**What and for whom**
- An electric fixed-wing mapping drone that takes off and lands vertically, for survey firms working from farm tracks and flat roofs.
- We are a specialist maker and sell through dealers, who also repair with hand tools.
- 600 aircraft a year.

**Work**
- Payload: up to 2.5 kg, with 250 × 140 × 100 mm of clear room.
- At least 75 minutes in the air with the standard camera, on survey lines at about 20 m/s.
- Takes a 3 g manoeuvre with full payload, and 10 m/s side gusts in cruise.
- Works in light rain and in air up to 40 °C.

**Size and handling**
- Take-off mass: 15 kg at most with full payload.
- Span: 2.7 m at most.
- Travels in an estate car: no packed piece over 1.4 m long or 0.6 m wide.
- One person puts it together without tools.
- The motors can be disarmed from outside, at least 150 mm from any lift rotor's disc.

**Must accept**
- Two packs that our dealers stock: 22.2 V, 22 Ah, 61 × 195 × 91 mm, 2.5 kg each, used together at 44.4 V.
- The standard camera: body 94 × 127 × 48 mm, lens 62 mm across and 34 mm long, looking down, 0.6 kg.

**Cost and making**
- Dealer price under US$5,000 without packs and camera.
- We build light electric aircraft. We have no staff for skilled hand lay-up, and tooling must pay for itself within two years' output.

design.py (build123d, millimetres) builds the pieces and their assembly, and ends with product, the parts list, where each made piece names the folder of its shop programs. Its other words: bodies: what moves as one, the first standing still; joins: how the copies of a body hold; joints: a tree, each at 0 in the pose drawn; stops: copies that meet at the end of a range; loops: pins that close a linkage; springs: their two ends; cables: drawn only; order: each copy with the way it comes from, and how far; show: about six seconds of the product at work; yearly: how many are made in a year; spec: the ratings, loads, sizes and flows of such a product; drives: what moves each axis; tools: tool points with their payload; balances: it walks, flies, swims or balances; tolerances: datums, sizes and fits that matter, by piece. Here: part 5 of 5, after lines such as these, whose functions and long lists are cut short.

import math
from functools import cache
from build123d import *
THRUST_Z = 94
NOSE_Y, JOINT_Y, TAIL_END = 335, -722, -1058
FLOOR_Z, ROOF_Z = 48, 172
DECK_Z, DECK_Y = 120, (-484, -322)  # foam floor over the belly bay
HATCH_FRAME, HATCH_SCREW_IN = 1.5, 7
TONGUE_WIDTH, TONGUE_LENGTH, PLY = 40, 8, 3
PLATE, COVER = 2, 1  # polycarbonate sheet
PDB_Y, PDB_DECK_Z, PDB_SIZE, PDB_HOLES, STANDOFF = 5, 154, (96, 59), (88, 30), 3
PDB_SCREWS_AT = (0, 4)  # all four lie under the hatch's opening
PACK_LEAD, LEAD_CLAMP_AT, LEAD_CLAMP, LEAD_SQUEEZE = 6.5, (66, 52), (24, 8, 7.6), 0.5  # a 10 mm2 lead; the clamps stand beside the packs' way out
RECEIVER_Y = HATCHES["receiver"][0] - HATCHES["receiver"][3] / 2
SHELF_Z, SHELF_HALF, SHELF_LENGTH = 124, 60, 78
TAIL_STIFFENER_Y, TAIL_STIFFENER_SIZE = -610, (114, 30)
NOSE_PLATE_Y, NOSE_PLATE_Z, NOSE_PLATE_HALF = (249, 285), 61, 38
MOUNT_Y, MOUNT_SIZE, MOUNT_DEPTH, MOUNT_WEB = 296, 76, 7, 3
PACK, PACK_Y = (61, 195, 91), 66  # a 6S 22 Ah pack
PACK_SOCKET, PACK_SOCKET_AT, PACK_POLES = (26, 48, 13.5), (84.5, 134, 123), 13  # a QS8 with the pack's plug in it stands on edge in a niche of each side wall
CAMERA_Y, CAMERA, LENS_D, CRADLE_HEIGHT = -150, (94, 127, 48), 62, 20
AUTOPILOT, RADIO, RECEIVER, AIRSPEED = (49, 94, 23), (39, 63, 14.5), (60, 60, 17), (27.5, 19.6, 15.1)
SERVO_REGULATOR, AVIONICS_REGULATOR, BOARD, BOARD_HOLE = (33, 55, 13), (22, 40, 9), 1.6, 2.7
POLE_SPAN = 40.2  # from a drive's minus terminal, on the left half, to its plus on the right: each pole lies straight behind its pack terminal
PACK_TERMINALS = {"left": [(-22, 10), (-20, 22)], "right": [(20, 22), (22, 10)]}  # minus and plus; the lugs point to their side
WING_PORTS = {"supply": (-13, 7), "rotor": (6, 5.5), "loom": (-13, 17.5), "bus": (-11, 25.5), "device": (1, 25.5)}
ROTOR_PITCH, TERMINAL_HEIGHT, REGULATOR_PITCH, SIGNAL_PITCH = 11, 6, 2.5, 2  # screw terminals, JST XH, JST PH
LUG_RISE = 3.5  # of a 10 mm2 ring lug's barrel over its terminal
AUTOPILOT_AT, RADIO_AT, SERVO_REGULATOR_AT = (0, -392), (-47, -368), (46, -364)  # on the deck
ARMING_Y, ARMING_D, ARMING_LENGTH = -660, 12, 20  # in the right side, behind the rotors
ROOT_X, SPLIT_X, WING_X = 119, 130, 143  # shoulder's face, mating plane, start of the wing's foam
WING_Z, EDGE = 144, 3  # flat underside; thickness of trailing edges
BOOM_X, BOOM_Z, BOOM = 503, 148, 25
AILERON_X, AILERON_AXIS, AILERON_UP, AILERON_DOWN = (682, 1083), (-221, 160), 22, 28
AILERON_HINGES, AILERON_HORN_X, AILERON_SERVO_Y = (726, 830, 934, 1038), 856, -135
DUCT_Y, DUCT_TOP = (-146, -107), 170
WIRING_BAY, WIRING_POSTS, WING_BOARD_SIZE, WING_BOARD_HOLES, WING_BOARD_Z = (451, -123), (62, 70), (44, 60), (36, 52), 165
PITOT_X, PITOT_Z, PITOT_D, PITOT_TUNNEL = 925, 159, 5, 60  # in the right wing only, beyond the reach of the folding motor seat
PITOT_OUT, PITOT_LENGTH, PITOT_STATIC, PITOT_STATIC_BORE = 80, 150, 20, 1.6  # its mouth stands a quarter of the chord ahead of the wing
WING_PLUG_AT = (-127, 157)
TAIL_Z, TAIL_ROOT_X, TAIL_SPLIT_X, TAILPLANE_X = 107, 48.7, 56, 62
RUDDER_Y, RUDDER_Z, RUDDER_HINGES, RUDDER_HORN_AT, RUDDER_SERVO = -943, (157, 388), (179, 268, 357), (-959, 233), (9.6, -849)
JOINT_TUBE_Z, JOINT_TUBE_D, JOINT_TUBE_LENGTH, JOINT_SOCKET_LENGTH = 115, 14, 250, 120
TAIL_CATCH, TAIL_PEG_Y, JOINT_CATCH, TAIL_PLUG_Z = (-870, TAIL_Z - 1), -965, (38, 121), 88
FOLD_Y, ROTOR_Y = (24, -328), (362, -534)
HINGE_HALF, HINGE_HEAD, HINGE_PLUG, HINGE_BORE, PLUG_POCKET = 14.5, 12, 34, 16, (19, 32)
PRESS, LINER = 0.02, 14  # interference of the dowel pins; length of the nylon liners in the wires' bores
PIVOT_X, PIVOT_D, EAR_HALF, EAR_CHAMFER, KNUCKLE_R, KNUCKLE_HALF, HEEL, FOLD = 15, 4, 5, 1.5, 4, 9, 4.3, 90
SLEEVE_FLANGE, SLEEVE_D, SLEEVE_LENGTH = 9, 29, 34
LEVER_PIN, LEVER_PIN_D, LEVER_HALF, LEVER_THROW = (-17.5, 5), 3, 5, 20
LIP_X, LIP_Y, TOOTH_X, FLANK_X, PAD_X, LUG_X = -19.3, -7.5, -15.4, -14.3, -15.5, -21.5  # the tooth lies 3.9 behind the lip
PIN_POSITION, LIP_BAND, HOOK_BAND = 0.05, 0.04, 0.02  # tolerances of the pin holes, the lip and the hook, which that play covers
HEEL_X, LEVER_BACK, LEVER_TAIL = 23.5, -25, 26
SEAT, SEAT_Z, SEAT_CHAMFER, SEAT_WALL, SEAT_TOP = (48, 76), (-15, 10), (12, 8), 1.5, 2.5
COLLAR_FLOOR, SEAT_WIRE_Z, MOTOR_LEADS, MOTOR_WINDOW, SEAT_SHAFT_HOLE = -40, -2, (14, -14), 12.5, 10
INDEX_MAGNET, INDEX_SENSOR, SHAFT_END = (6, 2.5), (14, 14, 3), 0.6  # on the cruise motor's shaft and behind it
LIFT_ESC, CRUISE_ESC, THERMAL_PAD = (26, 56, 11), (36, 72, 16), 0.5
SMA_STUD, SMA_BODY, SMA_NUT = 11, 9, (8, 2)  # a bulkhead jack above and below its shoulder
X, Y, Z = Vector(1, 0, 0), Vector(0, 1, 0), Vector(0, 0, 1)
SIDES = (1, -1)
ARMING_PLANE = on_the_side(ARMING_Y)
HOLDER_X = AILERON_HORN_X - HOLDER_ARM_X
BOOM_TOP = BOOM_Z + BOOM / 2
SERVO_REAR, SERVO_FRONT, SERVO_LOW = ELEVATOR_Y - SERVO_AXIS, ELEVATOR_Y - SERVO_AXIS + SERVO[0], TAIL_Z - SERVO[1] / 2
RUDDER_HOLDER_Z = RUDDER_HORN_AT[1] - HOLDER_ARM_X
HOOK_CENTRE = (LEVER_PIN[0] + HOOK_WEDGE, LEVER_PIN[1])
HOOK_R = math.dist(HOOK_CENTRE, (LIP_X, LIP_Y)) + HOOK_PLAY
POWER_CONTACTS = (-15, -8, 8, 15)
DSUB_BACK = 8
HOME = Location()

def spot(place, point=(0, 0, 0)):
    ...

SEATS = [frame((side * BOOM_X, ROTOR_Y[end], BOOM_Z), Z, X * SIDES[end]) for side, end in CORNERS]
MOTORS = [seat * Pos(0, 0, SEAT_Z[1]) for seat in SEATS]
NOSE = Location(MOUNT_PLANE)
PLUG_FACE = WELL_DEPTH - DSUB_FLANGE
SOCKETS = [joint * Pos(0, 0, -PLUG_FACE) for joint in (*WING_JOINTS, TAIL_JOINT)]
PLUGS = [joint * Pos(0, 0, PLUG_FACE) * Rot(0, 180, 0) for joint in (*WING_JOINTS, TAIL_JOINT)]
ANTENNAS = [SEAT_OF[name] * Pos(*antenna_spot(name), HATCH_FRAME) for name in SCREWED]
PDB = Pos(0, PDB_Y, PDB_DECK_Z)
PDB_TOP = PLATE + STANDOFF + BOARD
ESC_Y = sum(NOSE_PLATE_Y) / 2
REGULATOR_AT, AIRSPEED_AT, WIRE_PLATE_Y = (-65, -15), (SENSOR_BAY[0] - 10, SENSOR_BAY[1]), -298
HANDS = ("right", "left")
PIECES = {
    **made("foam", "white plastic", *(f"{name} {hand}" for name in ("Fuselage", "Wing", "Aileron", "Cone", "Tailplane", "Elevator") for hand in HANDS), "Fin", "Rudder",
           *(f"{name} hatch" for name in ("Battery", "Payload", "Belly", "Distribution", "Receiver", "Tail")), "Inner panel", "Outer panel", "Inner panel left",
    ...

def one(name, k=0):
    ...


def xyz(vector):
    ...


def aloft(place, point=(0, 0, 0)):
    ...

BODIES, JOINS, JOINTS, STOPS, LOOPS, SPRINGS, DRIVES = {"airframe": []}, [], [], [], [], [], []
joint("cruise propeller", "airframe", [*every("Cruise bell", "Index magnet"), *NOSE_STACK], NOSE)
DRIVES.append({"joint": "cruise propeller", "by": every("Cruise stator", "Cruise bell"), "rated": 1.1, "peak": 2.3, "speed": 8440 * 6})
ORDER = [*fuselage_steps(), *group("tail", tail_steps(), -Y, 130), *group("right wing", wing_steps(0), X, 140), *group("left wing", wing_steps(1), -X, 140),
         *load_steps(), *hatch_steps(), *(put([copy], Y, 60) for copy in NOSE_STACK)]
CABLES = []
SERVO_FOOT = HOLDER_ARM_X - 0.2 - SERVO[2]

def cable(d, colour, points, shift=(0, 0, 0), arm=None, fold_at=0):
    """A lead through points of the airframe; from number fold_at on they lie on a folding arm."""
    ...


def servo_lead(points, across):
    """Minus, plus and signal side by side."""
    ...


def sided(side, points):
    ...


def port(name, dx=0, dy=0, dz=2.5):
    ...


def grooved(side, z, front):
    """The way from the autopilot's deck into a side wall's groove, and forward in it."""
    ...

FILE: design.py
def pack_leads(side, colour, terminal):
    """From its lug a lead runs outward, forward through the clamp and down to the socket; the pack's own lead comes round to the plug."""
    x, y, z = spot(PDB, (side * terminal[0], terminal[1], PDB_TOP + TERMINAL_HEIGHT))
    way = 1 if terminal[1] < PDB_SCREWS_AT[1] + PDB_HOLES[1] / 4 else -1  # the rear terminal's lead takes the outer groove and the lower pole
    u, v, w = spot(PDB, (LEAD_CLAMP_AT[0] + way * PACK_POLES / 2, LEAD_CLAMP_AT[1], PLATE + PACK_LEAD / 2))
    radius, high, (_, length, thick) = 22, z + LUG_RISE, PACK_SOCKET
    socket_x, socket_y, pole = PACK_SOCKET_AT[0] - thick / 2, PACK_SOCKET_AT[1], PACK_SOCKET_AT[2] - way * PACK_POLES / 2
    bend = [(u - radius + radius * math.sin(math.radians(angle)), y + radius - radius * math.cos(math.radians(angle)), high - drop) for angle, drop in ((0, 0), (45, 2.5))]
    fall = [(u + (socket_x - u) * share, v + 4 + (socket_y - length / 2 - v - 4) * run, w + (pole - w) * share) for run, share in ((0.3, 0.15), (0.7, 0.85), (1, 1))]
    cable(PACK_LEAD, colour, sided(side, [(x, y, high), *bend, *([(u, y + radius, w + 3.5)] if way > 0 else []), (u, v - 4, w + 0.2), (u, v + 4, w), *fall]))
    end, loop = PACK_Y + PACK[1] / 2, 24
    cable(PACK_LEAD, colour, sided(side, [(socket_x - 2 * loop, end, pole), *((socket_x - loop - loop * math.cos(math.radians(angle)), end + 4 + loop * math.sin(math.radians(angle)), pole)
                                                                              for angle in range(0, 181, 45)), (socket_x, socket_y + length / 2, pole)]))


def fuselage_cables():
    front, rear, high = AUTOPILOT_AT[1] + AUTOPILOT[1] / 2 - 4, AUTOPILOT_AT[1] - AUTOPILOT[1] / 2, DECK_Z + PLY + AUTOPILOT[2] / 2
    low, plug_y, plug_z = DECK_Z + PLY + 7, *WING_PLUG_AT
    socket_x, esc_x, esc_z = SPLIT_X - PLUG_FACE - DSUB_BACK, CRUISE_ESC[1] / 2, NOSE_PLATE_Z + PLY + CRUISE_ESC[2] / 2
    for side, hand in zip(SIDES, HANDS):
        for colour, terminal in zip(("black", "red"), PACK_TERMINALS[hand]):
            pack_leads(side, colour, terminal)
        for n, contact in enumerate(POWER_CONTACTS):
            pole, layer = contact * side < 0, n % 2
            x, y, z = port(f"{hand} wing", pole * POLE_SPAN, 0, TERMINAL_HEIGHT - 1)
            lane, dip = x + 3.6 * layer - 1.8, 4 * (side < 0)  # the left wing's leads cross under the right wing's
            cable(3.5, ("black", "red")[pole], [(x, y, z), (lane, -24, z), (lane, -40, 158 - dip), (lane + side * 8 * (lane * side < 0), -66, 152 - dip),
                                                (side * (34 + 8 * n), plug_y + contact + 14, 152), (side * 82, plug_y + contact, plug_z), (side * socket_x, plug_y + contact, plug_z)])
        cable(3, "grey", [(side * 11, front, high), (side * 17, -331, 138), *grooved(side, 137.5, -168), *sided(side, [(80, -150, 140), (74, -136, 149), (84, plug_y, plug_z),
                                                                                                                    (socket_x, plug_y, plug_z)])])
    for n, colour in enumerate(("red", "black")):
        x, y, z = port("cruise", (1 - n) * POLE_SPAN, 0, TERMINAL_HEIGHT - 1)
        across = [(x + 1, -21, z), (x + 9, -33, z + 2), (22, -36, z + 2), (52, -36, 163)] if n else [(x + 1, -20, z), (x + 6, -28, z - 1), (52, -30, 163)]
        cable(4.4, colour, [(x, y, z), *across, (66, -20, 162 - 4 * n), (68, 0, 153 - 5 * n), (70, 40, 128 - 5 * n), (69, 110, 100 - 6 * n),
                            (66, 180, 96 - 6 * n), (56, 236, 92 - 6 * n), (48, ESC_Y + 2 - 8 * n, esc_z + 6), (esc_x, ESC_Y + 4 - 8 * n, esc_z)])
        x, y, z = port("avionics regulator", 0, n * REGULATOR_PITCH, 8)
        cable(1.6, colour, [(x, y, z), (x - 6, y + 1, z - 1), (REGULATOR_AT[0] + AVIONICS_REGULATOR[0] / 2, y + 2, z - 7)])
    cable(1.8, "grey", [(0, MOUNT_Y - MOUNT_WEB - INDEX_SENSOR[2], THRUST_Z), (0, 282, 90), (0, 276, esc_z + CRUISE_ESC[2] / 2)])
    lead_x = -round(math.hypot(*MOTOR_LEADS))
    for shift in ((1.8, -3, -1), (-1.8, 0, -1), (0, 3, 2)):
        cable(3, "black", [(-esc_x - shift[0], ESC_Y, esc_z), (-46, ESC_Y - 1, 81), (-43, ESC_Y - 2, 92), (-29, 273, THRUST_Z + 1), (lead_x, MOUNT_Y - 8, THRUST_Z),
                           (lead_x, MOUNT_Y + 9.7 - shift[1], THRUST_Z)], shift)
    cable(1.8, "grey", [(-11, front, high - 1), (-17, -331, 131), *grooved(-1, 127.5, -50), (-79, -33, 127.5), (-78, 10, 120), (-76, 130, 96), (-60, 215, 88), (-45, 250, 78), (-esc_x, 255, esc_z)])
    feed = [(0, front, high), (-10, -330, 134), *grooved(-1, 132.5, -50), (-76, -34, 142), (-54, -36, 156)]
    cable(2, "grey", [*feed, (-40, -32, 168), (-27, -20, 169.7), (-24, -4, 169.7), port("sensor", -SIGNAL_PITCH, 0, 7)])
    regulator_x, regulator_y = SERVO_REGULATOR_AT
    for n, colour in enumerate(("red", "black")):
        lift = 0.9 - 1.8 * n
        cable(1.8, colour, [(regulator_x, regulator_y + SERVO_REGULATOR[1] / 2, low), *grooved(1, 130, -50)[1:], (76, -36, 138), (67, -24, 147), (60, -12, 156), (56, -2, 165),
                            (50, 3, 169), port("servo regulator", 0, -n * REGULATOR_PITCH, 8 - lift)], Z * lift)
        cable(1.8, colour, [(regulator_x - SERVO_REGULATOR[0] / 2, regulator_y, low), (AUTOPILOT[0] / 2, regulator_y, low)], Z * lift)
        cable(1.2, colour, [*feed[:-1], (-69, -40, 154), spot(PDB, (REGULATOR_AT[0], REGULATOR_AT[1] - AVIONICS_REGULATOR[1] / 2, 5))], Z * (1.6 + 1.2 * n))
    radio_x, radio_front, radio_rear = RADIO_AT[0], RADIO_AT[1] + RADIO[1] / 2, RADIO_AT[1] - RADIO[1] / 2
    cable(2, "grey", [(radio_x + 5.5, radio_rear + 4, low), (radio_x + 7, radio_rear - 10, low), (-AUTOPILOT[0] / 2, radio_rear - 18, low)])
    whip, stub = (tuple(spot(antenna, (0, -3, 2.5 - SMA_BODY - HATCH_FRAME))) for antenna in ANTENNAS)
    cable(1.8, "black", [(radio_x - 5.5, radio_front - 4, low), (-54, -310, 148), (-56, -190, 156), (-52, -62, 157), (-42, -30, 170), (-20, -16, 170), (-8, -7, 170.5), (-3, -3, 176), whip])
    receiver_z = SHELF_Z + PLY + RECEIVER[2] / 2
    # both leads of the receiver have slack, so that it is plugged in above its opening, with the hatch laid beside it
    slack = [(3, -36, 137), (10, -39, 142), (20, -32, 146.5), (26, -14, 146.5), (24, 14, 146.5), (10, 26, 146.5), (-12, 26, 146.5), (-25, 10, 146.5), (-23, -14, 146.5), (-10, -23, 147),
             (-1, -14, 149.5)]
    cable(1.5, "black", [(0, RECEIVER_Y - 26, receiver_z), *((x, RECEIVER_Y + y, z) for x, y, z in slack), stub])
    cable(2.5, "grey", [(11, rear + 4, high), (14, -452, high), (40, -462, 140), (44, -480, 142), (20, -486, 141), (-20, -468, 142), (-40, -476, 141), (-30, -490, 139), (-6, -494, 137),
                        (0, RECEIVER_Y + 37, receiver_z), (0, RECEIVER_Y + 26, receiver_z)])
    cable(1.5, "grey", [ARMING_PLANE.offset(-ARMING_LENGTH).origin, (28, ARMING_Y + 8, 109), (28, TAIL_STIFFENER_Y, JOINT_TUBE_Z), (16, -530, 108), (6, -492, 123), (-6, -470, 132),
                        (-11, rear + 4, high)])
    cable(2, "black", [(0, front, high - 1), (0, -310, 127), (0, -250, 108), (0, CAMERA_Y - CAMERA[1] / 2, 104)])
    cable(4, "grey", [(0, rear + 4, high), (0, -470, 131), (0, -492, 121), (0, -530, 100), (0, -610, TAIL_PLUG_Z), (0, JOINT_Y + PLUG_FACE + DSUB_BACK, TAIL_PLUG_Z)])
    plug = JOINT_Y - PLUG_FACE - DSUB_BACK
    for side in SIDES:
        servo_lead(sided(side, [(4, plug, TAIL_PLUG_Z), (4, -790, 97), (5, -860, 97.5), (6, -925, 97.5), (6, -950, 117), (6, -974, 119), (6, SERVO_FRONT + 3, 113),
                                (6, SERVO_FRONT, TAIL_Z)]), X)
    y = RUDDER_SERVO[1]
    servo_lead([(0, plug, TAIL_PLUG_Z), (10, -775, 103), (11, -818, 128), (6, y + 8, 131), (3, y, 142), (3, y, 165), (3, y, RUDDER_HOLDER_Z + SERVO_FOOT)], X)


def wing_cables(k):
    side, (bay_x, bay_y), (plug_y, plug_z) = SIDES[k], WIRING_BAY, WING_PLUG_AT
    plug_x, face = SPLIT_X + PLUG_FACE + DSUB_BACK, WING_BOARD_Z - BOARD

    def pad(name, way, below):
        return bay_x + WING_PORTS[name][0], bay_y + way * WING_PORTS[name][1], face - below
    for contact in POWER_CONTACTS:
        way, layer = math.copysign(1, contact), abs(contact) == POWER_CONTACTS[-1]
        cable(3.5, "red" if way * side < 0 else "black", sided(side, [(plug_x, plug_y + contact, plug_z), (160, plug_y + contact, plug_z), (400, bay_y + way * (5 + 4 * layer), plug_z),
                                                                      pad("supply", way, TERMINAL_HEIGHT + layer)]))
    cable(3, "grey", sided(side, [(plug_x, plug_y, plug_z), (400, bay_y, 152), (425, bay_y - 4 * side, 152), pad("loom", -side, 6)]))
    over_boom = [(bay_x + 20, 154), (BOOM_X - 19, BOOM_TOP + 4.5), (BOOM_X + 17, BOOM_TOP + 4.5), (560, 153), (700, 152)]
    # the left board lies turned by half a turn: its servo header is the front one, and the lead crosses the boom in the front lane
    rear_lane, front_lane = AILERON_SERVO_Y - 2, DUCT_Y[1] - 4
    to_the_servo = [(x, front_lane if side < 0 and x < BOOM_X + BOOM else rear_lane, z) for x, z in over_boom]
    servo_lead(sided(side, [pad("device", -side, 6), *to_the_servo, (800, AILERON_SERVO_Y, 151), (HOLDER_X + SERVO_FOOT, AILERON_SERVO_Y, 151)]), Y)
    if side > 0:
        (x, y), sensor_z = AIRSPEED_AT, WING_Z + AIRSPEED[2] / 2
        cable(2, "black", [pad("device", 1, 6), *((u, front_lane, z) for u, z in over_boom), (785, -135, 160), (812, -178, sensor_z), (x - 24, -178, sensor_z), (x - 6, -140, sensor_z),
                           (x - 4, y - AIRSPEED[1] / 2, sensor_z)])
        for n, colour in enumerate(("white", "grey")):  # total and static pressure
            cable(3, colour, [(PITOT_X - n * PITOT_STATIC_BORE, PITOT_OUT - PITOT_LENGTH, PITOT_Z), (PITOT_X + 3 - 5 * n, y + 6 + 5 * n, 156),
                              (x + AIRSPEED[0] / 2, y - 6 + 7 * n, sensor_z)])
    for end, way in enumerate(SIDES):
        arm, fold, rotor = f"{HANDS[k]} {('front', 'rear')[end]} arm", FOLD_Y[end], ROTOR_Y[end]
        onward = [(BOOM_X - 1, bay_y + way * 32, 149), (BOOM_X, bay_y + way * 50, BOOM_Z), (BOOM_X, fold - way * 14, BOOM_Z),
                  (BOOM_X, fold + way * 14, BOOM_Z), (BOOM_X, rotor - way * 62, BOOM_Z - 1), (BOOM_X, rotor - way * 40, BOOM_Z - 2), (BOOM_X, rotor - way * LIFT_ESC[1] / 2, BOOM_Z - 8)]
        u, v, w = pad("rotor", way, TERMINAL_HEIGHT - 1)
        for d, colour, start, across, lift in ((3.5, "red", (u, v, w), 6, 3), (3.5, "black", (u, v + way * ROTOR_PITCH, w), 15, -0.7), (1.8, "grey", pad("bus", way, 6), 20, -3.6)):
            cable(d, colour, sided(side, [start, (bay_x + 24, bay_y + way * across, 154), (BOOM_X - 10, bay_y + way * (across + 1), 152), *((x, y, z + lift) for x, y, z in onward)]),
                  arm=arm, fold_at=6)
        (x, y), top = MOTOR_LEADS, SEAT_Z[1] + 6.2
        for u, v, w in ((1.15, -0.65, 0), (-1.15, -0.65, 0), (0, 1.3, -2.3)):
            path = [(u, LIFT_ESC[1] / 2, -10 + w), (u + 4, 33.5, -4.5), (u + 8, 25, 1 + w), (u + x - 1, 0, 1 + w), (u + x, v + y, 8), (u + x, v + y, top)]
            cable(2.3, "black", [spot(SEATS[2 * end + k], point) for point in path], arm=arm)


fuselage_cables()
wing_cables(0)
wing_cables(1)

LIFT_ROTORS = [f"{hand} {end} rotor" for end in ("front", "rear") for hand in HANDS]


def flying(lift, cruise, roll=0, pitch=0, yaw=0, seconds=1.2):
    return {"move": {**dict.fromkeys(LIFT_ROTORS, 360 * lift), "cruise propeller": 360 * cruise, "right aileron": roll, "left aileron": -roll, "right elevator": pitch,
                     "left elevator": pitch, "rudder": yaw}, "seconds": seconds, "steady": True}


GENERAL = "ISO 2768-mK"
JOINT_FACE, WIRE_BORE = [0, 0, HINGE_HALF - 1], [0, -HINGE_HEAD, HINGE_BORE / 2]


def pin_hole(at, d):
    return {"at": list(at), "d": round(d, 2), "size": "H7", "position": PIN_POSITION}


product = {
    "name": "VTOL mapping aircraft",
    "yearly": 600,
    "pieces": PIECES,
    "bodies": BODIES,
    "joins": JOINS,
    "joints": JOINTS,
    "stops": STOPS,
    "loops": LOOPS,
    "springs": SPRINGS,
    "drives": DRIVES,
    # the sizes that set the play of a fold's hook: pin holes and lip from the joint faces, and the hook's face from its pin
    "tolerances": {
        "Hinge base": {"general": GENERAL, "datums": [JOINT_FACE, WIRE_BORE], "features": [
            pin_hole((PIVOT_X, 0, HINGE_HALF - 1), PIVOT_D - PRESS), {"at": [(LIP_X + FLANK_X) / 2, LIP_Y, 0], "place": LIP_BAND}]},
        "Hinge sleeve": {"general": GENERAL, "datums": [JOINT_FACE, [0, SLEEVE_LENGTH - 1, BOOM / 2]], "features": [
            pin_hole((PIVOT_X, 0, 0), PIVOT_D + 0.05), pin_hole((*LEVER_PIN, HINGE_HALF - 1), LEVER_PIN_D - PRESS)]},
        "Latch lever": {"general": GENERAL, "datums": [[LEVER_BACK + 1, 0, LEVER_HALF], [LEVER_PIN[0] + (LEVER_PIN_D + 0.05) / 2, LEVER_PIN[1], 0]], "features": [
            {"at": xyz((HOOK_CENTRE[0], HOOK_CENTRE[1] - HOOK_R, 0)), "size": [-HOOK_BAND, HOOK_BAND], "position": PIN_POSITION}]}},
    # the payload bay's rating; the 0.6 kg camera that is drawn is one such load
    "tools": [{"on": one("Camera cradle"), "at": aloft(HOME, (0, CAMERA_Y, FLOOR_Z + CRADLE_HEIGHT)), "payload_kg": 2.5}],
    "balances": True,
    # Supply: two 6S 22 Ah packs in series on the distribution board, 44.4 V; 10.2 A in cruise, 4 x 36 + 45 = 189 A at most for seconds.
    #   Hover: 32 A with the camera; 40 A with the full payload, when a front motor takes 480 W (530 rated, 1740 peak).
    #   Packs -> QS8 sockets (110 A, 300 A peak) -> 10 mm2 silicone leads, which ten seconds of that peak warm by 20 K -> clamps -> ring lugs on 200 A terminals
    #   -> board, laid out for 190 A. Five shunts with Kelvin taps give the autopilot 12.7 mV an ampere: 2.4 V at that peak, and never over 3.3 V.
    #   Two 70 A fuses side by side lie in the link between the packs, 5 A before each regulator.
    #   The drives have no fuses of their own, which would drop a rotor; each controller limits its current.
    #   44.4 V: board (85 A terminals) -> 60 A cruise controller; board -> 9W4 of each wing (a 40 A pair and 2.5 mm2 leads for each motor) -> wing board, laid out for 72 A
    #   -> boom -> 40 A controller in each motor seat. Three phases to each motor.
    #   6 V 10 A: servo regulator -> the autopilot's servo rail -> 9W4 and wing board to each aileron servo; DE-9 to both elevator servos and the rudder servo.
    #   5 V 3 A: avionics regulator -> autopilot -> radio, satellite receiver, arming button. The current sensor feeds itself from the packs.
    #   The 9W4's five signals: CAN high and low, aileron pulse, 6 V, and a signal ground that carries no motor current.
    #   CAN sets the four lift controllers and reads the airspeed sensor, which takes the wing's 6 V through a diode, 5.3 V.
    #   Each wing has one of the autopilot's two CAN ports; 120 ohms end that bus in the autopilot and on the wing board.
    #   Pulses set the cruise controller and five servos. The cruise controller feeds and reads the index sensor; the servos have their own potentiometers.
    #   Stop: the arming button outside the rear fuselage, or the radio's switch, cuts all five throttles; either pack socket, under the latched battery hatch, cuts the supply.
    #   The camera has its own cell and a trigger lead.
    "cables": CABLES,
    "order": ORDER,
    "show": [flying(3, 0), flying(6, 3, pitch=-10), flying(6, 6, AILERON_UP, 20, 20), flying(6, 9, -AILERON_UP, -20, -20), flying(9, 10)],
    "spec": {"size": [2430, None, None], "grams": 11500, "volts": 44.4,
             # full thrust of a lift rotor and of the nose propeller, and the payload at 3 g
             "loads": [{"on": one("Motor seat"), "newtons": 75, "way": xyz(Z), "at": aloft(MOTORS[0])}, {"on": one("Motor mount"), "newtons": 68, "way": xyz(Y), "at": aloft(NOSE)},
                       {"on": one("Camera cradle"), "newtons": 75, "way": xyz(-Z)}]},
}
